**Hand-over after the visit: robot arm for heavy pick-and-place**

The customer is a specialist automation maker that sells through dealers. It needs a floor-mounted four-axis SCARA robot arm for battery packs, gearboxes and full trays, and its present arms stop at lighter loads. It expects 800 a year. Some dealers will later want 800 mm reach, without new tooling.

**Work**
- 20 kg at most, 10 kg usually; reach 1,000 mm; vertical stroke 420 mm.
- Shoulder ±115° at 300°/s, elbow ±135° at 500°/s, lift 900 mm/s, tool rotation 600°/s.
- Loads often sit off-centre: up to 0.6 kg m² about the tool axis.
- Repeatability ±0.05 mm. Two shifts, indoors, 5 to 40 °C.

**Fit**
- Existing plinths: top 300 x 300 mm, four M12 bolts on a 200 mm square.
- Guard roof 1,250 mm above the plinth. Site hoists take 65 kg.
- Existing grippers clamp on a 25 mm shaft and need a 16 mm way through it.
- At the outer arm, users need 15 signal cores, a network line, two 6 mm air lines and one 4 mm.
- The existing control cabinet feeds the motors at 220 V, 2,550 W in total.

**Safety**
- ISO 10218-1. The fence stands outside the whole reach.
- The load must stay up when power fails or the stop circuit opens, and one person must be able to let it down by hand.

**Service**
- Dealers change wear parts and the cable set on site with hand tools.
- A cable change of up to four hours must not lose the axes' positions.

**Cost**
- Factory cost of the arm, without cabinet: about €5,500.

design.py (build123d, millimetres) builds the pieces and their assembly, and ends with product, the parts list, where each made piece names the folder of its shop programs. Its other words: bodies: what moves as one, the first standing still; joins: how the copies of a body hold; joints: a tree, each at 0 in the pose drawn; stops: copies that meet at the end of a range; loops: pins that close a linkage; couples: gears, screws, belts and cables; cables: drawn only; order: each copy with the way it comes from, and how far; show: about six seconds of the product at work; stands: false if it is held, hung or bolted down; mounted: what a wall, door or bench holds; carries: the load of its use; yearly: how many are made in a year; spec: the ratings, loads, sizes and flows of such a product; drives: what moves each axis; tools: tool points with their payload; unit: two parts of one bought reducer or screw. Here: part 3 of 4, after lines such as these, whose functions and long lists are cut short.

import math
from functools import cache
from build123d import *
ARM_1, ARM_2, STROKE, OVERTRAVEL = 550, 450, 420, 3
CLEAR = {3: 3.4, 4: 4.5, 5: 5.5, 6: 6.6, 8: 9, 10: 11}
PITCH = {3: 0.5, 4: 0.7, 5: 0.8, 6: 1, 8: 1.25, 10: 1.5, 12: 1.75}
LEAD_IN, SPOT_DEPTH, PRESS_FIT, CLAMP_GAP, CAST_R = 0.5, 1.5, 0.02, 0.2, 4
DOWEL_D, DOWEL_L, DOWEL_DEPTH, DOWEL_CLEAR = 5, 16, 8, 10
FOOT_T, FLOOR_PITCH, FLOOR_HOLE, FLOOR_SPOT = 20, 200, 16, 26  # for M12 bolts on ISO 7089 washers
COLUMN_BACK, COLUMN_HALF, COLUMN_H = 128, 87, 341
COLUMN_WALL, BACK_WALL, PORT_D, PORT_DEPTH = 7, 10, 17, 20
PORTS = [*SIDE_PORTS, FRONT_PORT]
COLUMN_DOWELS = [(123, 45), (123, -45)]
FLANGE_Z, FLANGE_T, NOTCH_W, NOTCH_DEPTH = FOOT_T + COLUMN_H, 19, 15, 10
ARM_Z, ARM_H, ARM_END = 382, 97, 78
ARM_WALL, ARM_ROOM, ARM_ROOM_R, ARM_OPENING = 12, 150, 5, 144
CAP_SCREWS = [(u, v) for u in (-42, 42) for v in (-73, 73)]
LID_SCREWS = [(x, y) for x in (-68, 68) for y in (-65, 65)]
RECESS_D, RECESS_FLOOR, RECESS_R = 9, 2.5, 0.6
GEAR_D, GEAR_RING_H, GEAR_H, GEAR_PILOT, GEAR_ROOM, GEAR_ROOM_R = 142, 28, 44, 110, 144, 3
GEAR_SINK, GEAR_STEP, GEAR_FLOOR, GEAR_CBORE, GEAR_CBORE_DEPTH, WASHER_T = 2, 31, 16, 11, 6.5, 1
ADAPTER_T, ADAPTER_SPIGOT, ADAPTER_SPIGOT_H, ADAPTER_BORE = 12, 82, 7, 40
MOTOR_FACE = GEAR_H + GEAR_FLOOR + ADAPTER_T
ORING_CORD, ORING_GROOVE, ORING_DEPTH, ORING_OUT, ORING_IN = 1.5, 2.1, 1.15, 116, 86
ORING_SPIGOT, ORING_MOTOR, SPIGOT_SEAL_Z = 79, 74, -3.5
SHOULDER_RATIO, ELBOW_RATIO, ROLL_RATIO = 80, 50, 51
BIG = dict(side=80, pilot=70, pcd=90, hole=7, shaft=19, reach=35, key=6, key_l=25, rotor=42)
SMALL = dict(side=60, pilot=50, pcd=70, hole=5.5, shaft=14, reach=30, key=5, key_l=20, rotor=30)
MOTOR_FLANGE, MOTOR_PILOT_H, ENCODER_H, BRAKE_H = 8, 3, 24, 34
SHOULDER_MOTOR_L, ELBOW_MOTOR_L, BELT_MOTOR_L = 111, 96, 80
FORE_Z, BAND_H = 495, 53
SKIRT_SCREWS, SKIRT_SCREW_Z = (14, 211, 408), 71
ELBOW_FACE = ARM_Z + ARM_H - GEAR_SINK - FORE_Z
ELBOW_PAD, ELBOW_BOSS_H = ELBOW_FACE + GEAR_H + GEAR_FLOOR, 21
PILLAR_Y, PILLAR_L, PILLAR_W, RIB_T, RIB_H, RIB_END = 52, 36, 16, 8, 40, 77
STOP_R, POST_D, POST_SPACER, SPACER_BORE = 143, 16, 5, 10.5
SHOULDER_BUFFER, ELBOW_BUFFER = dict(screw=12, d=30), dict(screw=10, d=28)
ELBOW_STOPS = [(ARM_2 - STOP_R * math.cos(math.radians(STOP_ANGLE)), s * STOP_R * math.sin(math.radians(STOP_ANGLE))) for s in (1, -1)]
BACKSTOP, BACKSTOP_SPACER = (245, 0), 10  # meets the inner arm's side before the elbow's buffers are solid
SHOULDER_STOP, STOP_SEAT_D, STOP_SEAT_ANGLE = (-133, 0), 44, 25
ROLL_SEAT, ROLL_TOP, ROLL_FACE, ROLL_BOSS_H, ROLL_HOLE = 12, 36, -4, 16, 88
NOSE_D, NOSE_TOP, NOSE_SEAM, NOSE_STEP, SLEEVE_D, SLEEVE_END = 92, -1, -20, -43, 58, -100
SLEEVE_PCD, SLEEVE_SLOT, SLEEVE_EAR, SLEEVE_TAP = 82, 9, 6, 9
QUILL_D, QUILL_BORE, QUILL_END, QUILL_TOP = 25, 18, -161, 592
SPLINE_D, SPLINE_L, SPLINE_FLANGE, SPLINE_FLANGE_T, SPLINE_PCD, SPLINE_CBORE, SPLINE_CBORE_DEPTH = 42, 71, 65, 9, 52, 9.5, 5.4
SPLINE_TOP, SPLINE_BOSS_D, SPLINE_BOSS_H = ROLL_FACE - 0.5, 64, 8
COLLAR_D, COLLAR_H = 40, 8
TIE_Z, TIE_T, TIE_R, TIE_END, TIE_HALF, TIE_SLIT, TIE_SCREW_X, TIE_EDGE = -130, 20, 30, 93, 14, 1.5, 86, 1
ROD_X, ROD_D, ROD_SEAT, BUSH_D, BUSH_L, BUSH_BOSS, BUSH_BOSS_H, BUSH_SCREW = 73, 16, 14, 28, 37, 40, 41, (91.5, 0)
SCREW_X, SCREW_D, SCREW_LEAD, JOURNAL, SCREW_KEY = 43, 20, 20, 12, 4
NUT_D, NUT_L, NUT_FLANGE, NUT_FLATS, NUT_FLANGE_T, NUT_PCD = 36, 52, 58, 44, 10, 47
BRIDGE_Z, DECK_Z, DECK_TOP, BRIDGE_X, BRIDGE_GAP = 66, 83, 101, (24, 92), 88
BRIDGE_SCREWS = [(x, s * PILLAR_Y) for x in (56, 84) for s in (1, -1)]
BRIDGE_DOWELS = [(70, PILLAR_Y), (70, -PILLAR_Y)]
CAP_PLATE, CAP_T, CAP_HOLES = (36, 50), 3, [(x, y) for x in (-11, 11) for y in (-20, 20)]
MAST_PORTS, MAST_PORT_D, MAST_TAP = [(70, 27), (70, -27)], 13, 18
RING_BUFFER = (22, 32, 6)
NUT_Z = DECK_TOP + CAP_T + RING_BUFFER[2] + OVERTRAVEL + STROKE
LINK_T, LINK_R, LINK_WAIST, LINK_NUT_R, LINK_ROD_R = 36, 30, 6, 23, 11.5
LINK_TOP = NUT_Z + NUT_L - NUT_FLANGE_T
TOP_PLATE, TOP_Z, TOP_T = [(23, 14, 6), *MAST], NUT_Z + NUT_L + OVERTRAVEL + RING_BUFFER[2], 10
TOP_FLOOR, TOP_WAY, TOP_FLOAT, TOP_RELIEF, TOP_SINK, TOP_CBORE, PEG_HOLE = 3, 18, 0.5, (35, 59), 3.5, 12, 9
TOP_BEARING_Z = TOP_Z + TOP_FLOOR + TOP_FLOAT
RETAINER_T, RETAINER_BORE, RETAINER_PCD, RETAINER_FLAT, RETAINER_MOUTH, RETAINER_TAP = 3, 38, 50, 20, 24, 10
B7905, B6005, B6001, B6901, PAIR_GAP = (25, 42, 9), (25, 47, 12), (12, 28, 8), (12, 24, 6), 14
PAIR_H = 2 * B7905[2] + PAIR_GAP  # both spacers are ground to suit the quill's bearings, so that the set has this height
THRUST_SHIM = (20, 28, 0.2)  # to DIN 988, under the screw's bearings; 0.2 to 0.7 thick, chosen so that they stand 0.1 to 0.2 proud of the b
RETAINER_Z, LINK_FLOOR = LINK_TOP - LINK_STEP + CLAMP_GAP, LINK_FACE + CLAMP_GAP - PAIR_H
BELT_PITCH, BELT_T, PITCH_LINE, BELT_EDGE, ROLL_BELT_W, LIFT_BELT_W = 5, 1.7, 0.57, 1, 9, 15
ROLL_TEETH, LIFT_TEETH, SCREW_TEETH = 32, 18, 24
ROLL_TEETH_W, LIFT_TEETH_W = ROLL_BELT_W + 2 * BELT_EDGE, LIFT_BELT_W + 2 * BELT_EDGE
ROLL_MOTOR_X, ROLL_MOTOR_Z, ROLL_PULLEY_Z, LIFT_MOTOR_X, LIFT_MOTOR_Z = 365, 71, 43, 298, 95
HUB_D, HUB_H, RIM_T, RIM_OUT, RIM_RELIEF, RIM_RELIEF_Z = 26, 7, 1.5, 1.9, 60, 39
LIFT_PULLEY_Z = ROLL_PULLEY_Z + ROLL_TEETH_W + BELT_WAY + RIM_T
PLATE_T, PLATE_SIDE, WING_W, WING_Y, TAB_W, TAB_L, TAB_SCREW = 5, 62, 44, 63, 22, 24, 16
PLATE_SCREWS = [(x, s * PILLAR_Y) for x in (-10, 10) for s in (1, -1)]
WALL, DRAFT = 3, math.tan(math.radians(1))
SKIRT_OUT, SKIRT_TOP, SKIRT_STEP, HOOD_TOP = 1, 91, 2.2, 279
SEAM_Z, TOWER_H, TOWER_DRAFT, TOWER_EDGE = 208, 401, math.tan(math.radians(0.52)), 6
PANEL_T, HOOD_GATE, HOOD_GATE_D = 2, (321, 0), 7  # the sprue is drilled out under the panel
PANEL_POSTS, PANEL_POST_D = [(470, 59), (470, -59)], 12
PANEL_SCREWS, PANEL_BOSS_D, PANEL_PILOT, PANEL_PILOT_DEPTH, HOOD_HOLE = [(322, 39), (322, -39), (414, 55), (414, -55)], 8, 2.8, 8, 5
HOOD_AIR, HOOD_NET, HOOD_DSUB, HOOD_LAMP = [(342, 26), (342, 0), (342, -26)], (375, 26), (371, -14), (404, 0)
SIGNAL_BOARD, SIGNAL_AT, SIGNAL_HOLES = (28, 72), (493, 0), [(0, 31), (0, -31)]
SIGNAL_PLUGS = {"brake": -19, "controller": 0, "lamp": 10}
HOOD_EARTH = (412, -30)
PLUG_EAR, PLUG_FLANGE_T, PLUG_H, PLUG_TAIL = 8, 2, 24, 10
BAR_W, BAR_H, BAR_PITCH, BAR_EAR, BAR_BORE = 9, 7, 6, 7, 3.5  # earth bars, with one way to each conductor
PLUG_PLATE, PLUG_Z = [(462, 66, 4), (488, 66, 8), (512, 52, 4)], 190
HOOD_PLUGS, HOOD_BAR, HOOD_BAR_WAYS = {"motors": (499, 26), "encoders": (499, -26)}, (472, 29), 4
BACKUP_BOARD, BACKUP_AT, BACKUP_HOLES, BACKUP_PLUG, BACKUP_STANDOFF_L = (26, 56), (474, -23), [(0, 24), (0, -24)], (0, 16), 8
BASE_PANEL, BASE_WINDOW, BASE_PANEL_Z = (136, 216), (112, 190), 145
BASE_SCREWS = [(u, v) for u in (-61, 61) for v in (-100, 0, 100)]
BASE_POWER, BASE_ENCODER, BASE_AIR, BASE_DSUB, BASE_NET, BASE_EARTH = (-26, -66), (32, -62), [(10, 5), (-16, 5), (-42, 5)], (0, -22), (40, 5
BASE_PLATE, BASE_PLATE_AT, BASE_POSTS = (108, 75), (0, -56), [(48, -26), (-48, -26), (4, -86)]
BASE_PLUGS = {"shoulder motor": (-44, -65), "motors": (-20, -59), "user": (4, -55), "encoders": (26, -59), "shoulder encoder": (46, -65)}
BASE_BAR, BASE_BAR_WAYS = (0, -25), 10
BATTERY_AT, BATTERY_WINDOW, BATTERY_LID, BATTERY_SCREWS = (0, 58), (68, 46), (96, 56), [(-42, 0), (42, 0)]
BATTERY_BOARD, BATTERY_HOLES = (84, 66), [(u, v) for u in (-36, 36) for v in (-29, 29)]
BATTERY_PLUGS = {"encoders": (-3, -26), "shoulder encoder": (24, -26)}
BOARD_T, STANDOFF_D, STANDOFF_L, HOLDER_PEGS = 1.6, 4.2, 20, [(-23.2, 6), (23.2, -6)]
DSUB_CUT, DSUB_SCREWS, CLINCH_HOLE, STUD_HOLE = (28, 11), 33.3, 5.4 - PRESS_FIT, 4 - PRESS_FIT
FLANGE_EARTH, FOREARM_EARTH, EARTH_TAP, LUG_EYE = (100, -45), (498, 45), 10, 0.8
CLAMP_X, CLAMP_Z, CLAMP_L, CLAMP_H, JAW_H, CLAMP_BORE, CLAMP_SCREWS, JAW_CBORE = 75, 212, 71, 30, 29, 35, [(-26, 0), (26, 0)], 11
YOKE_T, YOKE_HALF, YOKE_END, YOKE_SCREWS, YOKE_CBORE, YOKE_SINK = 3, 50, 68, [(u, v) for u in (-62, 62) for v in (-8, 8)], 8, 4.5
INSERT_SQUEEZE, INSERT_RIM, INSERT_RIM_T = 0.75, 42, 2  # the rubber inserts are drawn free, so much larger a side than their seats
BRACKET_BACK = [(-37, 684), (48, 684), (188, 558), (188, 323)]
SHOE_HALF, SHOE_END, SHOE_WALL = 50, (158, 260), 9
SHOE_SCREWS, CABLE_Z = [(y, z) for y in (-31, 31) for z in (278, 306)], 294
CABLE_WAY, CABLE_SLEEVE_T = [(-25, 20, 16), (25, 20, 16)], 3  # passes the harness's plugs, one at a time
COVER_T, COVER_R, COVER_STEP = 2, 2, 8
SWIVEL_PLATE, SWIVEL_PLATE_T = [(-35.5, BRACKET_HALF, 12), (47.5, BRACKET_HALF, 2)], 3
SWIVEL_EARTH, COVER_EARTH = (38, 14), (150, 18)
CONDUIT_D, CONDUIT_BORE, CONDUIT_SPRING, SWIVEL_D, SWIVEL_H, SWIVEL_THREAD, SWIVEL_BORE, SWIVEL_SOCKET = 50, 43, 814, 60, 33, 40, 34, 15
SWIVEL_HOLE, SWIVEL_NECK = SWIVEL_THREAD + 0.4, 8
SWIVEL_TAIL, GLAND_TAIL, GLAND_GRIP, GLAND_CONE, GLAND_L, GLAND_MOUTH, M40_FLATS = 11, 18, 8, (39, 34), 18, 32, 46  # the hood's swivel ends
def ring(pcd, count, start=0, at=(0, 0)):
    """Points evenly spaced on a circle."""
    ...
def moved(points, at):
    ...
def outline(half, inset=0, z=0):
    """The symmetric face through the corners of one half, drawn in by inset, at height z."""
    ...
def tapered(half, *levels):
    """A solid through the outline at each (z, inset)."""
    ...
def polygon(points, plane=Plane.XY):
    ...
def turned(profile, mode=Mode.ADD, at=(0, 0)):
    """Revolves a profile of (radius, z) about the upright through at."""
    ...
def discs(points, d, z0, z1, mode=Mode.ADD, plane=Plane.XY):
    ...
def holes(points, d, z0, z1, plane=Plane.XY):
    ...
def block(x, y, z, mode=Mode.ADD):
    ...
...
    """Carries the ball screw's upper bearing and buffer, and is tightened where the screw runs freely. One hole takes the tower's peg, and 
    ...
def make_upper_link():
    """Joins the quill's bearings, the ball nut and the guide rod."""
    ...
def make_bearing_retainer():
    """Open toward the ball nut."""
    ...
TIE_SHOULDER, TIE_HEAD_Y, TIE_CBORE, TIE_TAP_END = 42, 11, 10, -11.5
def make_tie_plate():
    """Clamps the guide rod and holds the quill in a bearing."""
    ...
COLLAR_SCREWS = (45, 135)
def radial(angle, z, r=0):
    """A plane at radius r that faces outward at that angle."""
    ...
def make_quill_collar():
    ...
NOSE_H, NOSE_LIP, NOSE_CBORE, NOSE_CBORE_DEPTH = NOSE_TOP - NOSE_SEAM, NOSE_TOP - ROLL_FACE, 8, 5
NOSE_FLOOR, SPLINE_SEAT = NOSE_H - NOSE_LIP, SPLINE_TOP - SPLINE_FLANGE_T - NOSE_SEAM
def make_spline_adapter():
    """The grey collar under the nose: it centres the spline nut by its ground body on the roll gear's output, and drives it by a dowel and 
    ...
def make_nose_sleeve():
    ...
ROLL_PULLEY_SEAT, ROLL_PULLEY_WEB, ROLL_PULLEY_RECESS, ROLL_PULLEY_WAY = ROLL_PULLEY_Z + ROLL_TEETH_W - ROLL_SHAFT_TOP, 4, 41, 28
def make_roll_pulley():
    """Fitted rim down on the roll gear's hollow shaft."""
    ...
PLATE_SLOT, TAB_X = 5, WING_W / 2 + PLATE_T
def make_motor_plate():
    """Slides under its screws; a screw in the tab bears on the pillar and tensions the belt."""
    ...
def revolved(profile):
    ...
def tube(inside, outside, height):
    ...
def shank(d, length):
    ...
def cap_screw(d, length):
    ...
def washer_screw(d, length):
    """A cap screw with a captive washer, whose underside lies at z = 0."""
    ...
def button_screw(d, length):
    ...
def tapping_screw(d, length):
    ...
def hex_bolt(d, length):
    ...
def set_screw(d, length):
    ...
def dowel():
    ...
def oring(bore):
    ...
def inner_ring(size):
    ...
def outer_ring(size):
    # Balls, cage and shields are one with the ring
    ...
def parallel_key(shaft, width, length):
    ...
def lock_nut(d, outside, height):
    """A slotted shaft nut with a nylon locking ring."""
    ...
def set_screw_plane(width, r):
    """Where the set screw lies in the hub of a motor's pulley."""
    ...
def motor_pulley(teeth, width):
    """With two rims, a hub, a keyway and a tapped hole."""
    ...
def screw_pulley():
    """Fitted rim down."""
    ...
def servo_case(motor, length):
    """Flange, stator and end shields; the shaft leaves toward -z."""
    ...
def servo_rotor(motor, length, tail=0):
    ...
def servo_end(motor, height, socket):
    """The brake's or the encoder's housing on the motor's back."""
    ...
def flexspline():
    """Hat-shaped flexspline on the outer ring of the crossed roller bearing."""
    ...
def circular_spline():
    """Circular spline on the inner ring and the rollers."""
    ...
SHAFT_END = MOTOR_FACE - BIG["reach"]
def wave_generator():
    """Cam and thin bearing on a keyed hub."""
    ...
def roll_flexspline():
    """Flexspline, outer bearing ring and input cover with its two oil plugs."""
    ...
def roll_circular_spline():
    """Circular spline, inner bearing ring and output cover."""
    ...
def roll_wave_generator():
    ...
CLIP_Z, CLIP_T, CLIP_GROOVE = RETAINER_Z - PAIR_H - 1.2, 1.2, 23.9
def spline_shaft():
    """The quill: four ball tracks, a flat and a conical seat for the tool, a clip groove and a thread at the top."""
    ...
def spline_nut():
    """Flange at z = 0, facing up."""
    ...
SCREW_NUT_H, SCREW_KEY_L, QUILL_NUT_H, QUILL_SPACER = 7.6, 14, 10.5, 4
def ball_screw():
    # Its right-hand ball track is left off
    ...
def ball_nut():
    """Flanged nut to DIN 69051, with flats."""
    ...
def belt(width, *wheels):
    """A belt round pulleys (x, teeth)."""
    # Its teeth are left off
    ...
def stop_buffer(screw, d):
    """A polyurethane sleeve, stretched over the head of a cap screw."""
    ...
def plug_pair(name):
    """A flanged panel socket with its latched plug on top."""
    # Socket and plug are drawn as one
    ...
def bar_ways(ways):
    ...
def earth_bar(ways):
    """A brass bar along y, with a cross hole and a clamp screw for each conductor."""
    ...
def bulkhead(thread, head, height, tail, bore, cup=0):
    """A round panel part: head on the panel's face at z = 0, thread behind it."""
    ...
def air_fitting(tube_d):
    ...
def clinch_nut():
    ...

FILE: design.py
def clinch_stud():
    return revolved([(0, 0), (2, 0), (2, 9.5), (1.5, 10), (0, 10)])


def earth_lug():
    with BuildPart() as part:
        discs(O, 8, 0, LUG_EYE)
        block((0, 7), (-2, 2), (0, LUG_EYE))
        block((7, 13), (-2, 2), (0, 4))
        holes(O, 4.3, 0, LUG_EYE)
    return part.part


def jack_post():
    """Holds a D-sub socket, and takes the screw of its plug."""
    with BuildPart() as part:
        turned([*shank(3, 8), (0, 0)])
        extrude(hexagon(5, 0), 5)
        holes(O, 2.8, 1, 5)
    return part.part


def lamp():
    with BuildPart() as part:
        with BuildSketch(Plane.XZ):
            with BuildLine():
                Polyline((3, 15), (0, 15), (0, -16), (10, -16), (10, 0), (13, 0), (13, 5))
                CenterArc((3, 5), 10, 0, 90)
            make_face()
        revolve(axis=Axis.Z)
        with Locations((0, 0, 11)), PolarLocations(13, 12):
            Box(8, 1, 10, mode=Mode.SUBTRACT)
    return part.part


def circlip():
    with BuildPart() as part:
        discs([(0.8, 0)], 29, 0, CLIP_T)
        discs([(-13.6, 3), (-13.6, -3)], 4.4, 0, CLIP_T)
        holes(O, CLIP_GROOVE, 0, CLIP_T)
        block((-20, 0), (-0.6, 0.6), (0, CLIP_T), Mode.SUBTRACT)
    return part.part


def dsub_socket():
    with BuildPart() as part:
        extrude(rectangle((39.2, 12.5), 1), 1)
        extrude(polygon([(-12.4, 4, 1), (-11, -4, 1), (11, -4, 1), (12.4, 4, 1)]), 6)
        extrude(rectangle((26.5, 10), 2), -10)
        holes(ring(DSUB_SCREWS, 2), 3.2, 0, 1)
    return part.part


def hex_nut(thread, across, height):
    with BuildPart() as part:
        extrude(hexagon(across, 0), height)
        holes(O, thread, 0, height)
    return part.part


def cable_sleeve():
    """Lines the way through the bracket's shoe and the column's wall."""
    with BuildPart() as part:
        extrude(outline(CABLE_WAY, -0.2, -BACK_WALL), BACK_WALL + SHOE_WALL)
        extrude(outline(CABLE_WAY, -2, SHOE_WALL), 2)
        add(tapered(CABLE_WAY, (-BACK_WALL, CABLE_SLEEVE_T), (SHOE_WALL, CABLE_SLEEVE_T), (SHOE_WALL + 2, CABLE_SLEEVE_T - 2)), mode=Mode.SUBTRACT)
    return part.part


def swivel_base(tail, neck=0):
    r, flange = SWIVEL_BORE / 2, SWIVEL_D / 2 + 1
    stem = [(flange, 5), (flange - 4, 6), (flange - 4, neck + 3)] if neck else [(flange, 3)]
    return revolved([(r, -tail), (SWIVEL_THREAD / 2, -tail), (SWIVEL_THREAD / 2, 0), (flange, 0), *stem, (22, neck + 3), (22, neck + 8), (25, neck + 8), (25, neck + 12), (r, neck + 12)])


def gland_nut():
    """Its cone closes the insert on the cables, and presses it against the swivel's end, which lies at z = 0."""
    wide, narrow = (d / 2 for d in GLAND_CONE)
    with BuildPart() as part:
        extrude(hexagon(M40_FLATS, -GLAND_GRIP), GLAND_GRIP + GLAND_L + 2)
        turned([(0, -GLAND_GRIP), (SWIVEL_THREAD / 2, -GLAND_GRIP), (SWIVEL_THREAD / 2, 1), (wide, 1), (narrow, GLAND_L), (GLAND_MOUTH / 2, GLAND_L), (GLAND_MOUTH / 2, GLAND_L + 2), (0, GLAND_L + 2)], Mode.SUBTRACT)
    return part.part


def clamp_jaw():
    """Half of the harness's clamp, with its back at z = 0."""
    with BuildPart() as part:
        extrude(rectangle((CLAMP_L, CLAMP_H), 4), JAW_H)
        holes([(0, JAW_H)], CLAMP_BORE, -CLAMP_H, CLAMP_H, Plane.XZ)
        holes(CLAMP_SCREWS, CLEAR[6], 0, JAW_H)
        holes(CLAMP_SCREWS, JAW_CBORE, 0, JAW_CBORE)
    return part.part

def swivel_collar():
    """Turns on its base; a barb in its mouth holds the conduit by a groove."""
    r, top = CONDUIT_D / 2 + 0.05, SWIVEL_H
    return revolved([(22.05, 3.05), (SWIVEL_D / 2 - 2, 3.05), (SWIVEL_D / 2 - 2, 6), (SWIVEL_D / 2, 7), (SWIVEL_D / 2, top - 3), (SWIVEL_D / 2 - 3, top), (r, top), (r - 0.6, top - 3), (r - 0.6, top - 4), (r, top - 4),
                     (r, SWIVEL_SOCKET), (SWIVEL_BORE / 2, SWIVEL_SOCKET), (SWIVEL_BORE / 2, 12.05), (25.05, 12.05), (25.05, 7.95), (22.05, 7.95)])


BASE_SWIVEL_Z, HOOD_SWIVEL_Z = BRACKET_BACK[0][1] + SWIVEL_PLATE_T + SWIVEL_NECK, FORE_Z + HOOD_TOP


def conduit():
    """A half circle between two uprights, one on each joint's axis."""
    with BuildPart() as part:
        with BuildSketch(Plane.XY.offset(CONDUIT_SPRING)):
            Circle(CONDUIT_D / 2)
            Circle(CONDUIT_BORE / 2, mode=Mode.SUBTRACT)
        revolve(axis=Axis((-ARM_1 / 2, 0, CONDUIT_SPRING), (0, -1, 0)), revolution_arc=180)
        r = CONDUIT_D / 2
        for x, z in ((0, BASE_SWIVEL_Z), (-ARM_1, HOOD_SWIVEL_Z)):
            low, groove = z + SWIVEL_SOCKET, z + SWIVEL_H - 4
            turned([(CONDUIT_BORE / 2, low), (r, low), (r, groove - 0.05), (r - 0.7, groove - 0.05), (r - 0.7, groove + 3), (r, groove + 4), (r, CONDUIT_SPRING), (CONDUIT_BORE / 2, CONDUIT_SPRING)], at=(x, 0))
    return part.part


# ---------------------------------------------------------------- places
FLIP = Rot(180, 0, 0)
ARM = Pos(0, 0, ARM_Z)
FORE = Pos(-ARM_1 - ARM_2, 0, FORE_Z)
SHOULDER = Pos(0, 0, ARM_Z + GEAR_SINK) * FLIP
ELBOW = FORE * Pos(ARM_2, 0, ELBOW_FACE)
JOINTS = (SHOULDER, ELBOW)
LIFT_MOTOR, ROLL_MOTOR = (FORE * Pos(x, 0, z) for x, z in BELT_MOTORS)
BACK = column_back(BASE_PANEL_Z).location
TOP = FORE * Pos(0, 0, HOOD_TOP - PANEL_T)
BRACKET_TOP = Pos(0, 0, BRACKET_BACK[0][1])
SWIVELS = (Pos(0, 0, BASE_SWIVEL_Z), Pos(-ARM_1, 0, HOOD_SWIVEL_Z))
LIDS = (ARM * Pos(0, 0, ARM_H), ARM * Pos(-ARM_1, 0, 0) * FLIP)
CAPS = [ARM * arm_end(way).location for way in (1, -1)]
STOPS = [ARM * Pos(*SHOULDER_STOP) * FLIP, *(FORE * Pos(*at) * FLIP for at in ELBOW_STOPS)]


def up(frame, points, z):
    """Places on a frame at height z; a screw there is driven from above."""
    return [frame * Pos(x, y, z) for x, y in points]


def down(frame, points, z):
    """The same, turned over."""
    return [place * FLIP for place in up(frame, points, z)]


def each(piece, *places):
    """A copy of the piece at each place of the given lists."""
    return [place * piece for some in places for place in some]


MOTORS = (LIFT_MOTOR, ROLL_MOTOR)
PLATES = [motor * Pos(0, 0, -PLATE_T) for motor in MOTORS]
PULLEYS = (FORE * Pos(LIFT_MOTOR_X, 0, LIFT_PULLEY_Z), FORE * Pos(ROLL_MOTOR_X, 0, ROLL_PULLEY_Z))
SCREW = FORE * Pos(*SCREW_AT)
QUILL_BEARINGS = [FORE * Pos(0, 0, RETAINER_Z - drop) for drop in (PAIR_H, B7905[2])]
THRUST_BEARINGS = [SCREW * Pos(0, 0, DECK_TOP - k * B6001[2]) for k in (2, 1)]
TIE_BEARING, TOP_BEARING = FORE * Pos(0, 0, TIE_Z + TIE_T - B6005[2]), SCREW * Pos(0, 0, TOP_BEARING_Z)
BOARD_Z = PANEL_T - STANDOFF_L
PANEL_FACES = (BACK * Pos(0, 0, PANEL_T), TOP * Pos(0, 0, PANEL_T))
DSUBS = (PANEL_FACES[0] * Pos(*BASE_DSUB), PANEL_FACES[1] * Pos(*HOOD_DSUB) * Rot(0, 0, 90))
SKIRT_FACE = FORE_HALF + SKIRT_OUT - (SKIRT_SCREW_Z - BAND_H - 3.8) * DRAFT
TENSION_X = PILLAR_L / 2 + (TAB_SCREW + 2) * math.tan(math.radians(1.5)) + 20
WORLD = Location()
PLUG_FACE, BASE_PLUG_FACE = FORE * Pos(0, 0, PLUG_Z + PANEL_T), BACK * Pos(0, 0, -PANEL_POST_L - PANEL_T)
BARS = {"hood": PLUG_FACE * Pos(*HOOD_BAR), "base": BASE_PLUG_FACE * Pos(*BASE_BAR) * FLIP * Rot(0, 0, -90)}
BACKUP = FORE * Pos(*BACKUP_AT, PLUG_Z)
CLAMP = column_back(CLAMP_Z).location * Pos(0, 0, CLAMP_X - COLUMN_BACK)
GLAND = SWIVELS[1] * Pos(0, 0, -GLAND_TAIL) * Rot(0, 180, 0)


def on_panels(base, hood, z=0):
    """Places on the outer faces of the base's and the hood's panel."""
    return up(PANEL_FACES[0], base, z) + up(PANEL_FACES[1], hood, z)


def plugs(name):
    """Places of that kind of socket, on the hood's plug plate and on the base's."""
    return up(PLUG_FACE, [HOOD_PLUGS[name]] if name in HOOD_PLUGS else [], 0) + down(BASE_PLUG_FACE, [BASE_PLUGS[name]], 0)


def on_tabs(x):
    return [plate * radial(0, -TAB_SCREW, x).location * Pos(0, -PILLAR_Y) for plate in PLATES]


def behind(places, depth=PANEL_T):
    return [place * Pos(0, 0, -depth) * FLIP for place in places]


AIR_6, AIR_4 = on_panels(BASE_AIR[::2], HOOD_AIR[::2]), on_panels(BASE_AIR[1:2], HOOD_AIR[1:2])
NETS, MAIN_SOCKETS = on_panels([BASE_NET], [HOOD_NET]), on_panels([BASE_POWER, BASE_ENCODER], [])
LAMP = on_panels([], [HOOD_LAMP])[0]
JACKS = on_panels(BASE_DSUB_HOLES, HOOD_DSUB_HOLES)
EARTHS = {
    "base panel": behind(on_panels([BASE_EARTH], []))[0] * Rot(0, 0, -90), "cover": cover_plane(2, 0).location * Pos(*COVER_EARTH) * FLIP,
    "swivel plate": BRACKET_TOP * Pos(*SWIVEL_EARTH) * FLIP * Rot(0, 0, 90), "user panel": behind(on_panels([], [HOOD_EARTH]))[0] * Rot(0, 0, 180),
    "flange": Pos(*FLANGE_EARTH, FLANGE_Z) * FLIP * Rot(0, 0, 90), "forearm": FORE * Pos(*FOREARM_EARTH, ELBOW_PAD) * Rot(0, 0, -45),
}
STUD_SHEETS = {"base panel": PANEL_T, "cover": COVER_T, "swivel plate": SWIVEL_PLATE_T, "user panel": PANEL_T}

# ---------------------------------------------------------------- harness
TRUNK_Z, TRUNK_R, SLOT_PITCH, LOOP_X = 159, 36, 7.5, -35
TRUNK = [(0, TRUNK_Z), (CLAMP_X, TRUNK_Z), (CLAMP_X, CABLE_Z), (163, CABLE_Z), (163, 547), (0, 657), (0, CONDUIT_SPRING)]
SLOTS = [*ring(SLOT_PITCH * 1.155, 3), *ring(SLOT_PITCH * 2.31, 3, 60), *ring(SLOT_PITCH * 3.055, 3, 19.1), *ring(SLOT_PITCH * 3.055, 3, -19.1), (-13.5, 0)]
TRUNK_D = [4, 5.5, 7, 6.5, 4, 5, 6, 6.5, 5, 6, 6.5, 5, 3]  # of the cable or tube in each slot
UP, DOWN, AHEAD, ABACK = (0, 0, 1), (0, 0, -1), (-1, 0, 0), (1, 0, 0)
POWER, SIGNAL, AIR, WIRE, EARTH, BRAKE_LEAD = "orange plastic", "green plastic", "blue plastic", "grey plastic", "yellow plastic", "brown plastic"
BASE_PLUG_X, GLAND_END = BASE_PLUG_FACE.position.X, HOOD_TOP - GLAND_TAIL - GLAND_L - 2


def insert(profile):
    """A slit rubber insert with a hole for each line of the trunk."""
    with BuildPart() as part:
        turned([(0, profile[0][1]), *profile, (0, profile[-1][1])])
        for (n, y), d in zip(SLOTS, TRUNK_D):
            holes([(-n, y)], d, profile[0][1], profile[-1][1])
    return part.part


def clamp_insert():
    """Its rims lie above and below the jaws."""
    r, rim, z = CLAMP_BORE / 2 + INSERT_SQUEEZE, INSERT_RIM / 2, CLAMP_H / 2
    return insert([(rim, -z - INSERT_RIM_T), (rim, -z), (r, -z), (r, z), (rim, z), (rim, z + INSERT_RIM_T)])


def gland_insert():
    wide, narrow = (d / 2 for d in GLAND_CONE)
    return insert([(wide, 0), (wide + INSERT_SQUEEZE, 1), (narrow + INSERT_SQUEEZE, GLAND_L)])


def trunk(n, y):
    """The way of a line that lies so far off the trunk's middle: from under the shoulder's motor through clamp, bracket and conduit, and out of the gland."""
    stations = []
    for a, b, c in zip(TRUNK, TRUNK[1:], TRUNK[2:]):
        into, out = (Vector(*b) - Vector(*a)).normalized(), (Vector(*c) - Vector(*b)).normalized()
        lead = TRUNK_R * math.tan(math.radians(into.get_angle(out)) / 2)
        stations += [("base", Vector(*b) - into * lead, into), ("base", Vector(*b) + out * lead, out)]
    for angle in range(0, 181, 30):
        out = Vector(1, 0).rotate(Axis.Z, angle)
        stations.append(("conduit", Vector(-ARM_1 / 2, CONDUIT_SPRING) + out * (ARM_1 / 2), Vector(-out.Y, out.X)))
    stations += [("forearm", Vector(-ARM_1, FORE_Z + z), Vector(0, -1)) for z in (HOOD_TOP - GLAND_TAIL, GLAND_END)]
    return [[body, [p.X - n * way.Y, y, p.Y + n * way.X], [way.X, 0, way.Y]] for body, p, way in stations]


def fore(x, y, z, way):
    return ["forearm", [x - ARM_1 - ARM_2, y, z + FORE_Z], list(way)]


def base(x, y, z, way):
    return ["base", [x, y, z], list(way)]


def socket_tail(at, depth, shift=(0, 0)):
    return base(COLUMN_BACK + PANEL_T - depth, at[0] + shift[0], BASE_PANEL_Z + at[1] + shift[1], AHEAD)


def base_plug(name, shift=0, x=BASE_PLUG_X - PLUG_H, way=AHEAD):
    """A lead's end in a plug on the base's plate."""
    return base(x, BASE_PLUGS[name][0], BASE_PANEL_Z + BASE_PLUGS[name][1] + shift, way)


def plug_tail(name, shift=0, way=AHEAD):
    """The same, on the panel's side of that plate."""
    return base_plug(name, shift, BASE_PLUG_X + PLUG_TAIL, way)


def signal_plug(name, way):
    return fore(SIGNAL_AT[0], SIGNAL_PLUGS[name], HOOD_TOP - STANDOFF_L - BOARD_T - 8, way)


def battery_plug(name):
    return base(COLUMN_BACK + BOARD_Z + 3, BATTERY_PLUGS[name][0], BASE_PANEL_Z + BATTERY_AT[1] + BATTERY_PLUGS[name][1], DOWN)


def earth_end(body, name, way=-1):
    """A wire's end on the barrel of that earth lug; way is 1 where the wire starts."""
    lug = Plane(EARTHS[name])
    return [body, list(lug.from_local_coords((10, 0, 4))), list(lug.z_dir * way)]


def base_bar(k, way):
    """A wire out of the k-th way of the base's earth bar, which turns that way along x."""
    x, y, z, r = BASE_PLUG_X - BAR_H / 2, bar_ways(BASE_BAR_WAYS)[k], BASE_PANEL_Z + BASE_BAR[1] + BAR_W / 2, 11
    return base(x, y, z, UP), base(x + r * way[0], y, z + r, way)


def hood_bar(k):
    return fore(HOOD_BAR[0] - BAR_W / 2, HOOD_BAR[1] + bar_ways(HOOD_BAR_WAYS)[k], PLUG_Z + PANEL_T + BAR_H / 2, ABACK)


def lead(d, finish, *through):
    return {"d": d, "finish": finish, "through": list(through)}


def base_loop(start, end, x=LOOP_X):
    """Slack under the shoulder's motor, forward from start and back to end; it lets the base's panel stand 180 mm off the column, with its plugs outside."""
    a, b = (Vector(x, *station[1][1:]) for station in (start, end))
    return base(*a, AHEAD), base(*((a + b) / 2 - Vector((b - a).length / 2, 0)), (b - a).normalized()), base(*b, ABACK), end


def to_hood(finish, place, start, *ends):
    """A line from the base's panel through a loop and the trunk."""
    way = trunk(*SLOTS[place])
    return lead(TRUNK_D[place], finish, *start, *base_loop(start[-1], way[0]), *way[1:], *ends)


def from_fitting(at, lane):
    """From a fitting of the base's panel, out past the plug plate's posts."""
    return socket_tail(at, 16), base(BASE_PLUG_X, lane, BASE_PANEL_Z + at[1], AHEAD)


def to_shoulder(d, finish, name, z):
    """A lead of the shoulder's motor, whose socket lies at height z."""
    start, y = base_plug(name), math.copysign(46, BASE_PLUGS[name][0])
    return lead(d, finish, start, *base_loop(start, base(-30, y, 140, ABACK), -52), base(0, y, 170, UP), base(0, y, z, UP))


def to_bar(k, name, shift):
    """A motor's earth, from its own pole of a socket to the k-th way of the base's bar."""
    x, y, z = plug_tail(name, shift)[1]
    return lead(3, EARTH, *base_bar(k, ABACK), base(x + 22, (y + bar_ways(BASE_BAR_WAYS)[k]) / 2, (z + 136) / 2, DOWN), plug_tail(name, shift))


def to_bracket(k, n, last, *ends):
    """An earth wire beside the trunk, as far as that station."""
    start, beside_clamp = base_bar(k, AHEAD), trunk(n, 40)
    return lead(3, EARTH, *start, *base_loop(start[-1], beside_clamp[0]), beside_clamp[1], base(CLAMP_X - n, 40, CLAMP_Z + CLAMP_H / 2, UP), *trunk(n, 19.5)[3:last], *ends)


def to_hood_panel(at, depth, z):
    """A loop down to height z, and up into a fitting of the hood's panel."""
    return fore((at[0] + ARM_2) / 2, at[1] / 2, z, (at[0] - ARM_2, at[1], 0)), fore(*at, HOOD_TOP - depth, UP)


def service_loop(y):
    """A full turn of slack that ends in a plug; it lets the user panel rise 190 mm, so that a hand gets to the plugs."""
    x, top, out = HOOD_PLUGS["motors"][0], PLUG_Z + PANEL_T + PLUG_H, y + math.copysign(12, y)
    return fore(406, 0.6 * y, 184, (-1, y / 100, 0)), fore(378, (y + out) / 2, 210, UP), fore(404, out, top + 20, ABACK), fore(x - 22, y, top + 22, ABACK), fore(x, y, top, DOWN)


def hood_tail(y, way=DOWN):
    return fore(HOOD_PLUGS["motors"][0], y, PLUG_Z + PANEL_T - PLUG_TAIL, way)


def from_plug(y, z):
    """A lead from a socket of the plug plate, down behind the elbow's motor and forward beside it at height z."""
    x, side = HOOD_PLUGS["motors"][0], math.copysign(46.5, y)
    return hood_tail(y), fore(x, (y + 3 * side) / 4, z + 22, DOWN), fore(x - 22, side, z, AHEAD)


if __name__ == "__main__":
    assembly = Compound(children=[
        WORLD * make_foot_plate(),  # Foot plate-1
        Pos(0, 0, FOOT_T) * make_column(),  # Column-1
        Pos(0, 0, FLANGE_Z) * make_shoulder_flange(),  # Shoulder flange-1
        *each(dowel(), up(WORLD, COLUMN_DOWELS, FOOT_T - DOWEL_DEPTH), up(WORLD, COLUMN_DOWELS, FLANGE_Z - DOWEL_DEPTH), up(FORE, BRIDGE_DOWELS, BRIDGE_Z - DOWEL_DEPTH), up(FORE, SPLINE_DOWEL, NOSE_SEAM + SPLINE_SEAT - DOWEL_DEPTH)),  # Dowel
        *each(cap_screw(8, 25), down(WORLD, PORTS, NOTCH_DEPTH), up(WORLD, PORTS, FLANGE_Z + FLANGE_T - NOTCH_DEPTH)),  # Column screw
        WORLD * make_bracket(),  # Bracket-1
        *each(cap_screw(6, 16), up(column_back().location, SHOE_SCREWS, SHOE_WALL - SPOT_DEPTH)),  # Bracket screw
        column_back(CABLE_Z).location * cable_sleeve(),  # Cable sleeve-1
        CLAMP * Pos(0, 0, -JAW_H - YOKE_T) * make_clamp_yoke(),  # Clamp yoke-1
        *each(cap_screw(4, 10), up(column_back(CLAMP_Z).location, YOKE_SCREWS, -YOKE_SINK)),  # Yoke screw
        *each(clamp_jaw(), up(CLAMP, O, -JAW_H), down(CLAMP, O, JAW_H)),  # Clamp jaw
        *each(cap_screw(6, 50), up(CLAMP, CLAMP_SCREWS, JAW_H - JAW_CBORE)),  # Jaw screw
        Pos(CLAMP_X, 0, CLAMP_Z) * clamp_insert(),  # Clamp insert-1
        WORLD * make_bracket_cover(),  # Bracket cover-1
        *each(button_screw(4, 8), [cover_plane(leg, along).location * Pos(0, y, COVER_T) for leg, along, y in COVER_SCREWS]),  # Bracket cover screw
        BRACKET_TOP * make_swivel_plate(),  # Swivel plate-1
        *each(button_screw(4, 8), up(BRACKET_TOP, SWIVEL_SCREWS, SWIVEL_PLATE_T)),  # Swivel plate screw
        BACK * make_base_panel(),  # Base panel-1
        *each(button_screw(4, 10), on_panels(BASE_SCREWS, [])),  # Base panel screw
        PANEL_FACES[0] * Pos(*BATTERY_AT) * make_battery_lid(),  # Battery lid-1
        *each(button_screw(4, 8), on_panels(moved(BATTERY_SCREWS, BATTERY_AT), [], PANEL_T)),  # Battery lid screw
        *each(clinch_nut(), behind(on_panels(moved(BATTERY_SCREWS, BATTERY_AT), []))),  # Battery lid nut
        *each(clinch_stud(), [EARTHS[name] * Pos(0, 0, -sheet) for name, sheet in STUD_SHEETS.items()]),  # Earth stud
        *each(earth_lug(), EARTHS.values()),  # Earth lug
        *each(hex_nut(4, 7, 3.2), [EARTHS[name] * Pos(0, 0, LUG_EYE) for name in STUD_SHEETS]),  # Earth nut
        *each(button_screw(4, 8), [EARTHS[name] * Pos(0, 0, LUG_EYE) for name in ("flange", "forearm")]),  # Earth screw
        BACK * Pos(*BATTERY_AT, BOARD_Z - BOARD_T) * make_battery_board(),  # Battery board-1
        TOP * Pos(*SIGNAL_AT, BOARD_Z) * FLIP * make_signal_board(),  # Signal board-1
        *each(tube(3, STANDOFF_D, STANDOFF_L), behind(on_panels(moved(BATTERY_HOLES, BATTERY_AT), moved(SIGNAL_HOLES, SIGNAL_AT)), 0)),  # Standoff
        *each(cap_screw(3, 6), behind(on_panels(moved(BATTERY_HOLES, BATTERY_AT), moved(SIGNAL_HOLES, SIGNAL_AT)), STANDOFF_L + BOARD_T), up(BACKUP, BACKUP_HOLES, BACKUP_STANDOFF_L + BOARD_T)),  # Board screw
        MAIN_SOCKETS[0] * bulkhead(40, 50, 26, 16, 34, 16),  # Power socket-1
        MAIN_SOCKETS[1] * bulkhead(25, 34, 18, 16, 20, 10),  # Encoder socket-1
        *each(bulkhead(20, 25, 9, 16, 14, 8), NETS),  # Network socket
        *each(dsub_socket(), DSUBS),  # User socket
        *each(jack_post(), [place * Pos(0, 0, 1) for place in JACKS]),  # Jack post
        *each(hex_nut(3, 5.5, 2.4), behind(JACKS)),  # Jack nut
        *each(air_fitting(6), AIR_6),  # Air fitting 6
        *each(air_fitting(4), AIR_4),  # Air fitting 4
        LAMP * lamp(),  # Lamp-1
        *each(hex_nut(12, 15, 4), behind(AIR_4)),  # Panel nut M12
        *each(hex_nut(14, 17, 4), behind(AIR_6)),  # Panel nut M14
        *each(hex_nut(20, 23, 4), behind([*NETS, LAMP])),  # Panel nut M20
        *each(hex_nut(25, 30, 5), behind(MAIN_SOCKETS[1:])),  # Panel nut M25
        *each(hex_nut(SWIVEL_THREAD, 46, 6), [BRACKET_TOP * FLIP], behind([SWIVELS[1], MAIN_SOCKETS[0]])),  # Panel nut M40
        SWIVELS[0] * Pos(0, 0, -SWIVEL_NECK) * swivel_base(SWIVEL_TAIL, SWIVEL_NECK),  # Tall swivel base-1
        SWIVELS[1] * swivel_base(GLAND_TAIL),  # Swivel base-1
        *each(swivel_collar(), SWIVELS),  # Swivel collar
        GLAND * gland_insert(),  # Gland insert-1
        GLAND * gland_nut(),  # Gland nut-1
        WORLD * conduit(),  # Conduit-1

        SHOULDER * circular_spline(),  # Shoulder circular spline-1
        SHOULDER * flexspline(),  # Shoulder flexspline-1
        SHOULDER * wave_generator(),  # Shoulder wave generator-1
        ELBOW * circular_spline(),  # Elbow circular spline-1
        ELBOW * flexspline(),  # Elbow flexspline-1
        ELBOW * wave_generator(),  # Elbow wave generator-1
        *each(oring(ORING_IN), [j * Pos(0, 0, GEAR_H - ORING_DEPTH / 2) for j in JOINTS]),  # Spline O-ring
        *each(oring(ORING_OUT), [j * Pos(0, 0, ORING_DEPTH / 2) for j in JOINTS]),  # Output O-ring
        *each(washer_screw(5, 20), *(up(j, GEAR_SHORT, GEAR_H + GEAR_FLOOR - GEAR_CBORE_DEPTH) for j in JOINTS)),  # Gear screw
        *each(washer_screw(5, 20), *(down(j, GEAR_OUT, GEAR_SINK - ARM_WALL) for j in JOINTS)),  # Output screw
        *each(make_motor_adapter(), [j * Pos(0, 0, MOTOR_FACE - ADAPTER_T) for j in JOINTS]),  # Motor adapter
        *each(oring(ORING_SPIGOT), [j * Pos(0, 0, MOTOR_FACE - ADAPTER_T + SPIGOT_SEAL_Z) for j in JOINTS]),  # Adapter O-ring
        *each(oring(ORING_MOTOR), [j * Pos(0, 0, MOTOR_FACE - ORING_DEPTH / 2) for j in JOINTS]),  # Motor O-ring
        *each(washer_screw(5, 40), *(up(j, GEAR_LONG, MOTOR_FACE) for j in JOINTS)),  # Adapter screw
        SHOULDER * Pos(0, 0, MOTOR_FACE) * servo_case(BIG, SHOULDER_MOTOR_L),  # Shoulder stator-1
        SHOULDER * Pos(0, 0, MOTOR_FACE) * servo_rotor(BIG, SHOULDER_MOTOR_L),  # Shoulder rotor-1
        SHOULDER * Pos(0, 0, MOTOR_FACE + SHOULDER_MOTOR_L) * servo_end(BIG, ENCODER_H, True),  # Shoulder encoder-1
        ELBOW * Pos(0, 0, MOTOR_FACE) * servo_case(BIG, ELBOW_MOTOR_L),  # Elbow stator-1
        ELBOW * Pos(0, 0, MOTOR_FACE) * servo_rotor(BIG, ELBOW_MOTOR_L),  # Elbow rotor-1
        ELBOW * Pos(0, 0, MOTOR_FACE + ELBOW_MOTOR_L) * servo_end(BIG, ENCODER_H, True),  # Elbow encoder-1
        *each(cap_screw(6, 16), *(up(j, motor_holes(BIG), MOTOR_FACE + MOTOR_FLANGE) for j in JOINTS)),  # Joint motor screw
        *each(parallel_key(BIG["shaft"], BIG["key"], BIG["key_l"]), [j * Pos(0, 0, SHAFT_END + 1) for j in JOINTS]),  # Generator key
        *each(tube(6.4, 12, 1.6), *(down(j, O, SHAFT_END - 4) for j in JOINTS)),  # Generator washer
        *each(cap_screw(6, 16), *(down(j, O, SHAFT_END - 5.6) for j in JOINTS)),  # Generator screw

        ARM * make_inner_arm(),  # Inner arm-1
        *each(make_end_cap(), CAPS),  # End cap
        *each(make_arm_lid(), LIDS),  # Arm lid
        *each(button_screw(4, 10), *(up(cap, CAP_SCREWS, RECESS_FLOOR) for cap in CAPS), *(up(lid, LID_SCREWS, RECESS_FLOOR) for lid in LIDS)),  # Arm cover screw
        STOPS[0] * stop_buffer(**SHOULDER_BUFFER),  # Shoulder buffer-1
        STOPS[0] * cap_screw(SHOULDER_BUFFER["screw"], 20),  # Shoulder buffer screw-1
        *each(stop_buffer(**ELBOW_BUFFER), STOPS[1:]),  # Stop buffer
        *each(cap_screw(ELBOW_BUFFER["screw"], 16), STOPS[1:]),  # Buffer screw
        ARM * Pos(*ARM_POST, ARM_H) * make_stop_spacer(),  # Stop spacer-1
        ARM * Pos(*ARM_POST, ARM_H + POST_SPACER) * cap_screw(10, 16),  # Stop screw-1
        FORE * Pos(*BACKSTOP) * FLIP * make_backstop_spacer(),  # Backstop spacer-1
        FORE * Pos(*BACKSTOP, -BACKSTOP_SPACER) * FLIP * cap_screw(10, 25),  # Backstop screw-1

        FORE * make_forearm(),  # Forearm-1
        FORE * roll_flexspline(),  # Roll flexspline-1
        FORE * roll_circular_spline(),  # Roll circular spline-1
        FORE * roll_wave_generator(),  # Roll wave generator-1
        *each(cap_screw(4, 35), up(FORE, ROLL_OUT, ROLL_TOP)),  # Roll gear screw
        FORE * Pos(0, 0, ROLL_PULLEY_Z + ROLL_TEETH_W) * FLIP * make_roll_pulley(),  # Roll pulley-1
        *each(cap_screw(3, 12), up(FORE, ROLL_HUB, ROLL_PULLEY_Z + ROLL_TEETH_W - ROLL_PULLEY_WEB)),  # Roll pulley screw
        FORE * Pos(0, 0, ROLL_PULLEY_Z + BELT_EDGE) * belt(ROLL_BELT_W, (0, ROLL_TEETH), (ROLL_MOTOR_X, ROLL_TEETH)),  # Roll belt-1
        FORE * Pos(0, 0, NOSE_SEAM) * make_spline_adapter(),  # Spline adapter-1
        *each(cap_screw(4, 20), down(FORE, ROLL_IN, NOSE_SEAM + NOSE_CBORE_DEPTH)),  # Spline adapter screw
        FORE * Pos(0, 0, SPLINE_TOP) * spline_nut(),  # Spline nut-1
        *each(cap_screw(5, 16), up(FORE, SPLINE_HOLES, SPLINE_TOP - SPLINE_CBORE_DEPTH)),  # Spline nut screw
        FORE * Pos(0, 0, SLEEVE_END) * make_nose_sleeve(),  # Nose sleeve-1
        *each(cap_screw(4, 12), down(FORE, SLEEVE_HOLES, NOSE_SEAM - SLEEVE_EAR)),  # Sleeve screw
        FORE * spline_shaft(),  # Quill-1
        FORE * Pos(0, 0, CLIP_Z) * circlip(),  # Quill circlip-1
        FORE * Pos(0, 0, RETAINER_Z) * tube(QUILL_D, 29, QUILL_SPACER),  # Quill spacer-1
        FORE * Pos(0, 0, RETAINER_Z + QUILL_SPACER) * lock_nut(QUILL_D, 38, QUILL_NUT_H),  # Quill nut-1
        FORE * Pos(0, 0, TIE_Z + TIE_T) * make_quill_collar(),  # Quill collar-1

        *each(set_screw(4, 6), [FORE * radial(angle, TIE_Z + TIE_T + 1 + COLLAR_H / 2, QUILL_D / 2 + 6).location for angle in COLLAR_SCREWS]),  # Collar screw
        *each(inner_ring(B7905), QUILL_BEARINGS),  # Quill bearing inner
        *each(outer_ring(B7905), QUILL_BEARINGS),  # Quill bearing outer
        QUILL_BEARINGS[0] * Pos(0, 0, B7905[2]) * tube(QUILL_D + 0.05, 30, PAIR_GAP),  # Inner pair spacer-1
        QUILL_BEARINGS[0] * Pos(0, 0, B7905[2]) * tube(37, B7905[1] - 0.05, PAIR_GAP),  # Outer pair spacer-1
        TIE_BEARING * inner_ring(B6005),  # Tie bearing inner-1
        TIE_BEARING * outer_ring(B6005),  # Tie bearing outer-1
        FORE * Pos(0, 0, TIE_Z) * make_tie_plate(),  # Tie plate-1
        FORE * side_plane(TIE_SCREW_X, TIE_HEAD_Y, TIE_Z + TIE_T / 2).location * cap_screw(5, 20),  # Clamp screw-1
        FORE * Pos(*ROD_AT, TIE_Z) * make_guide_rod(),  # Guide rod-1
        FORE * Pos(*ROD_AT, LINK_TOP) * cap_screw(8, 35),  # Rod screw-1
        FORE * Pos(*ROD_AT, BUSH_BOSS_H - BUSH_L) * tube(ROD_D + 0.01, BUSH_D - 0.02, BUSH_L),  # Rod bushing-1
        *each(tube(4.3, 12, 1), up(FORE, [BUSH_SCREW], BUSH_BOSS_H)),  # Bushing washer
        *each(button_screw(4, 8), up(FORE, [BUSH_SCREW], BUSH_BOSS_H + 1)),  # Bushing screw
        FORE * Pos(0, 0, LINK_TOP - LINK_T) * make_upper_link(),  # Upper link-1
        FORE * Pos(0, 0, RETAINER_Z) * make_bearing_retainer(),  # Bearing retainer-1
        *each(cap_screw(3, 10), up(FORE, RETAINER_HOLES, RETAINER_Z + RETAINER_T)),  # Retainer screw
        SCREW * ball_screw(),  # Ball screw-1
        SCREW * Pos(0, 0, NUT_Z) * ball_nut(),  # Ball nut-1
        *each(button_screw(6, 20), up(FORE, NUT_HOLES, NUT_Z + NUT_L)),  # Ball nut screw
        FORE * Pos(0, 0, BRIDGE_Z) * make_bridge(),  # Bridge-1
        *each(cap_screw(6, 45), up(FORE, BRIDGE_SCREWS, BRIDGE_Z + BRIDGE_H)),  # Bridge screw
        SCREW * Pos(0, 0, BRIDGE_Z + THRUST_FLOOR) * tube(THRUST_SHIM[0], THRUST_SHIM[1] - 0.1, THRUST_SHIM[2]),  # Thrust shim-1
        *each(inner_ring(B6001), THRUST_BEARINGS),  # Thrust bearing inner
        *each(outer_ring(B6001), THRUST_BEARINGS),  # Thrust bearing outer
        SCREW * Pos(0, 0, DECK_TOP) * make_bearing_cap(),  # Bearing cap-1
        *each(cap_screw(4, 10), up(SCREW, CAP_HOLES, DECK_TOP + CAP_T)),  # Bearing cap screw
        *each(tube(*RING_BUFFER), up(SCREW, O, DECK_TOP + CAP_T), up(SCREW, O, TOP_Z - RING_BUFFER[2])),  # Lift buffer
        SCREW * Pos(0, 0, LIFT_PULLEY_Z + LIFT_TEETH_W) * tube(JOURNAL, 17, DECK_TOP - 2 * B6001[2] - LIFT_PULLEY_Z - LIFT_TEETH_W),  # Pulley spacer-1
        SCREW * Pos(0, 0, LIFT_PULLEY_Z + LIFT_TEETH_W) * FLIP * screw_pulley(),  # Screw pulley-1
        SCREW * Pos(0, 0, LIFT_PULLEY_Z + 2) * parallel_key(JOURNAL, SCREW_KEY, SCREW_KEY_L),  # Screw key-1
        SCREW * Pos(0, 0, LIFT_PULLEY_Z - RIM_T) * FLIP * lock_nut(JOURNAL, 21, SCREW_NUT_H),  # Screw lock nut-1
        FORE * Pos(0, 0, LIFT_PULLEY_Z + BELT_EDGE) * belt(LIFT_BELT_W, (SCREW_X, SCREW_TEETH), (LIFT_MOTOR_X, LIFT_TEETH)),  # Lift belt-1
        FORE * Pos(0, 0, MAST_Z) * make_mast(),  # Mast-1
        *each(cap_screw(6, 30), down(FORE, MAST_PORTS, DECK_Z)),  # Mast screw
        FORE * Pos(0, 0, TOP_Z) * make_top_plate(),  # Top plate-1
        *each(button_screw(6, 20), up(FORE, MAST_PORTS, TOP_Z + TOP_T - TOP_SINK)),  # Top plate screw
        TOP_BEARING * inner_ring(B6901),  # Top bearing inner-1
        TOP_BEARING * outer_ring(B6901),  # Top bearing outer-1

        *each(make_motor_plate(), PLATES),  # Motor plate
        *each(washer_screw(5, 16), *(up(motor, PLATE_SCREWS, 0) for motor in MOTORS)),  # Plate screw
        *each(hex_bolt(4, 20), on_tabs(TENSION_X)),  # Tension screw
        *each(hex_nut(4, 7, 3.2), on_tabs(TAB_X + PLATE_T)),  # Tension nut
        LIFT_MOTOR * servo_case(SMALL, BELT_MOTOR_L),  # Lift stator-1
        LIFT_MOTOR * servo_rotor(SMALL, BELT_MOTOR_L, BRAKE_H),  # Lift rotor-1
        LIFT_MOTOR * Pos(0, 0, BELT_MOTOR_L) * servo_end(SMALL, BRAKE_H, False),  # Lift brake-1
        LIFT_MOTOR * Pos(0, 0, BELT_MOTOR_L + BRAKE_H) * servo_end(SMALL, ENCODER_H, True),  # Lift encoder-1
        ROLL_MOTOR * servo_case(SMALL, BELT_MOTOR_L),  # Roll stator-1
        ROLL_MOTOR * servo_rotor(SMALL, BELT_MOTOR_L),  # Roll rotor-1
        ROLL_MOTOR * Pos(0, 0, BELT_MOTOR_L) * servo_end(SMALL, ENCODER_H, True),  # Roll encoder-1
        *each(cap_screw(5, 16), *(up(motor, motor_holes(SMALL), MOTOR_FLANGE) for motor in MOTORS)),  # Belt motor screw
        *each(parallel_key(SMALL["shaft"], SMALL["key"], SMALL["key_l"]), [motor * Pos(0, 0, 1 - SMALL["reach"]) for motor in MOTORS]),  # Pulley key
        PULLEYS[0] * motor_pulley(LIFT_TEETH, LIFT_TEETH_W),  # Lift motor pulley-1
        PULLEYS[1] * motor_pulley(ROLL_TEETH, ROLL_TEETH_W),  # Roll motor pulley-1
        *each(set_screw(4, 6), [pulley * set_screw_plane(width, SMALL["shaft"] / 2 + 6).location for pulley, width in zip(PULLEYS, (LIFT_TEETH_W, ROLL_TEETH_W))]),  # Pulley set screw

        *each(make_plug_post(), up(FORE, PANEL_POSTS, ELBOW_PAD)),  # Plug post
        FORE * Pos(0, 0, PLUG_Z) * make_plug_plate(),  # Plug plate-1
        BASE_PLUG_FACE * make_base_plug_plate(),  # Base plug plate-1
        *each(plug_pair("motors"), plugs("motors")),  # Motor connector
        *each(plug_pair("encoders"), plugs("encoders")),  # Encoder connector
        *each(plug_pair("user"), plugs("user")),  # User connector
        *each(plug_pair("shoulder motor"), plugs("shoulder motor")),  # Shoulder motor connector
        *each(plug_pair("shoulder encoder"), plugs("shoulder encoder")),  # Shoulder encoder connector
        *each(cap_screw(3, 6), up(PLUG_FACE, HOOD_PLUG_HOLES, PLUG_FLANGE_T), down(BASE_PLUG_FACE, BASE_PLUG_HOLES, -PLUG_FLANGE_T)),  # Connector screw
        BARS["hood"] * earth_bar(HOOD_BAR_WAYS),  # Hood earth bar-1
        BARS["base"] * earth_bar(BASE_BAR_WAYS),  # Base earth bar-1
        *each(cap_screw(3, 10), up(PLUG_FACE, HOOD_BAR_HOLES, BAR_H), down(BASE_PLUG_FACE, BASE_BAR_HOLES, -BAR_H)),  # Bar screw
        *each(tube(3, STANDOFF_D, BACKUP_STANDOFF_L), up(BACKUP, BACKUP_HOLES, 0)),  # Short standoff
        BACKUP * Pos(0, 0, BACKUP_STANDOFF_L) * make_backup_board(),  # Backup board-1
        *each(make_panel_post(), up(PLUG_FACE, PANEL_POSTS, 0), up(BASE_PLUG_FACE, BASE_POSTS, PANEL_T)),  # Panel post
        *each(hex_nut(6, 10, 5.2), down(BASE_PLUG_FACE, BASE_POSTS, 0)),  # Post nut
        *each(button_screw(4, 10), on_panels(BASE_POSTS, [])),  # Post screw
        FORE * make_hood(),  # Hood-1
        *each(button_screw(4, 12), [FORE * side_plane(x, s * SKIRT_FACE, SKIRT_SCREW_Z).location for x in SKIRT_SCREWS for s in (1, -1)]),  # Hood screw
        TOP * make_user_panel(),  # User panel-1
        *each(button_screw(4, 16), on_panels([], PANEL_POSTS)),  # User panel screw
        *each(tapping_screw(3.5, 9.5), on_panels([], PANEL_SCREWS)),  # Panel tapping screw
        FORE * Pos(0, 0, SEAM_Z) * make_tower(),  # Tower-1
    ])


def made(name, material, finish, **more):
    return {name: {"folder": name.lower().replace(" ", "_"), "material": material, "finish": finish, **more}}


def bought(what, *names, **more):
    return {name: {"bought": what, **more} for name in names}


def tapped(points, d, z0, z1, pitch=None, male=False):
    return [{"male": male, "d": d, "pitch": pitch or PITCH[d], "from": [x, y, z0], "to": [x, y, z1]} for x, y in points]


def copies(name, first, last=None):
    """Copies first to last of a piece; with one number, so many from the first on."""
    first, last = (first, last) if last else (1, first)
    return [f"{name}-{k}" for k in range(first, last + 1)]


def one(*names):
    return [name if name.rpartition("-")[2].isdigit() else f"{name}-1" for name in names]


def put(names, way=None, travel=40, **more):
    names = one(names) if isinstance(names, str) and names[0] != "@" else [names] if isinstance(names, str) else names
    return {"put": names, **({"from": list(way), "travel": travel} if way else {}), **more}


def group(name, *steps):
    return {"group": name, "steps": list(steps)}


def motor_pieces(axis, what, stator, rotor, threads=(), brake=0):
    return {**bought(what, f"{axis} stator", material="aluminium", finish="dark grey paint", grams=stator),
            **bought(what, f"{axis} rotor", material="steel", finish="steel", grams=rotor, threads=list(threads)),
            **bought(what, f"{axis} encoder", material="plastic", finish="black plastic", grams=110),
            **(bought(what, f"{axis} brake", material="steel", finish="blackened steel", grams=brake) if brake else {})}


def gear_pieces(axis, ratio):
    what, steel = f"strain wave reducer, hat type, size 32, ratio {ratio}, with crossed roller bearing and lip seal", dict(material="steel", finish="steel")
    return {**bought(what, f"{axis} circular spline", grams=1200, threads=tapped(GEAR_IN, 5, GEAR_H, GEAR_H - PILLAR_TAP), **steel),
            **bought(what, f"{axis} flexspline", grams=1350, threads=tapped(GEAR_OUT, 5, 0, PILLAR_TAP), **steel),
            **bought(what, f"{axis} wave generator", grams=420, **steel)}


def joint_steps(axis, k, motor_side):
    """Builds the k-th size 32 joint into its housing."""
    out_side = tuple(-v for v in motor_side)
    return [put(f"Spline O-ring-{k}", out_side, 60),
            put(one(f"{axis} circular spline", f"{axis} flexspline", f"{axis} wave generator"), out_side, 70),
            put(copies("Gear screw", 12 * k - 11, 12 * k), motor_side),
            group(f"{axis} adapter", put(f"Motor adapter-{k}"), put(f"Adapter O-ring-{k}", out_side, 20), put(f"Motor O-ring-{k}", motor_side, 20)),
            put(f"@{axis} adapter", motor_side),
            put(copies("Adapter screw", 4 * k - 3, 4 * k), motor_side, 60),
            group(f"{axis} motor", put(one(f"{axis} stator", f"{axis} rotor", f"{axis} encoder")), put(f"Generator key-{k}", ABACK, 20)),
            put(f"@{axis} motor", motor_side, 70),
            put(copies("Joint motor screw", 4 * k - 3, 4 * k), motor_side, 150),
            put(f"Generator washer-{k}", out_side, 50), put(f"Generator screw-{k}", out_side, 60),
            put(f"Output O-ring-{k}", out_side, 20)]


def pulley_piece(name, teeth, width, material, grams):
    hub, bore = (list(set_screw_plane(width, d / 2).origin) for d in (HUB_D, SMALL["shaft"]))
    return bought(f"HTD 5M pulley, {teeth} teeth, {width} wide, two flanges, bore 14 H7 with keyway and M4 tapped hole", name, grams=grams, material=material, finish=material,
                  threads=[{"male": False, "d": 4, "pitch": PITCH[4], "from": hub, "to": bore}])


def washer_screws(length, grams, *names):
    return bought(f"socket head screw M5 x {length}, class 12.9, with captive hardened washer 10 x 1", *names, grams=grams, material="steel", finish="blackened steel",
                  threads=tapped(O, 5, 0, WASHER_T - length, male=True))


def belt_motor_steps(axis, k, parts):
    return [group(f"{axis} motor", put(one(*(f"{axis} {part}" for part in parts))), put(f"Pulley key-{k}", ABACK, 20), put(f"Motor plate-{k}", DOWN, 50),
                  put(copies("Belt motor screw", 4 * k - 3, 4 * k), UP, 150), put(f"{axis} motor pulley", DOWN),
                  put(f"Pulley set screw-{k}", (0, 1, 0), 70), put(f"Tension nut-{k}", ABACK, 30), put(f"Tension screw-{k}", ABACK, 30)),
            put(f"@{axis} motor", UP, 200),
            # Both pulleys' shafts still have a free end, over which the belt is slipped before the motor's plate is screwed down
            put(f"{axis} belt", in_place="threaded"), put(copies("Plate screw", 4 * k - 3, 4 * k), UP, 150)]


def earth_steps(k, inward):
    """Presses the k-th earth stud into its sheet, and fits lug and nut."""
    return [put(f"Earth stud-{k}", tuple(-v for v in inward)), put(f"Earth lug-{k}", inward), put(f"Earth nut-{k}", inward)]


def hinge(name, on, moves, x, z, **more):
    return {"name": name, "type": "hinge", "on": on, "moves": moves, "at": [x, 0, z], "axis": [0, 0, 1], **more}


WHITE, GREY, ALLOY, CAST, SHEET = "#e4e7e6 paint", "#74777a paint", "aluminium 6061-T6", "aluminium A356", "steel DC01"  # the castings are treated to T6
STEEL, BRIGHT, BRASS = dict(material="steel", finish="steel"), dict(finish="stainless steel"), dict(material="brass", finish="nickel")
NYLON, URETHANE = dict(material="PA6", finish="black plastic"), dict(material="rubber", finish="black rubber")
BUFFER, POST_STEEL = dict(material="rubber", finish="#c4c6c5 plastic"), "free-cutting steel 11SMnPb30"
STUD_THREAD = tapped(O, 6, -RELIEF_L, -STUD_L, male=True)
QUILL_X = -ARM_1 - ARM_2
ROLL_GEAR = f"strain wave reducer, hollow shaft, size 25, ratio {ROLL_RATIO - 1}, with crossed roller bearing, oil-filled for 7500 rpm, FKM seals"
SPLINE = f"ball spline 25 x {QUILL_TOP - QUILL_END}, hollow, with flanged nut, flange slotted radially for a dowel"
BALL_SCREW = "ball screw 20 x 20, ends machined, a 5 mm hexagon socket in the upper one, with flanged nut"
QUILL_PAIR = "angular contact ball bearing 7905, 25 x 42 x 9, greased and sealed, matched pair, back to back, light preload"
THRUST = "angular contact ball bearing 7001, 12 x 28 x 8, matched pair"
SWIVEL = "swivel conduit fitting M40 x 1.5 for 50 mm conduit"

product = {
    "name": "SCARA robot arm, 4 axes, 20 kg, 1000 mm reach",
    "yearly": 800,
    "pieces": {
        **made("Foot plate", ALLOY, "#85888b anodised aluminium"), **made("Column", "aluminium 6063-T6", WHITE), **made("Shoulder flange", CAST, GREY),
        **made("Bracket", CAST, WHITE), **made("Bracket cover", SHEET, WHITE), **made("Swivel plate", SHEET, WHITE), **made("Base panel", SHEET, WHITE), **made("Battery lid", SHEET, WHITE),
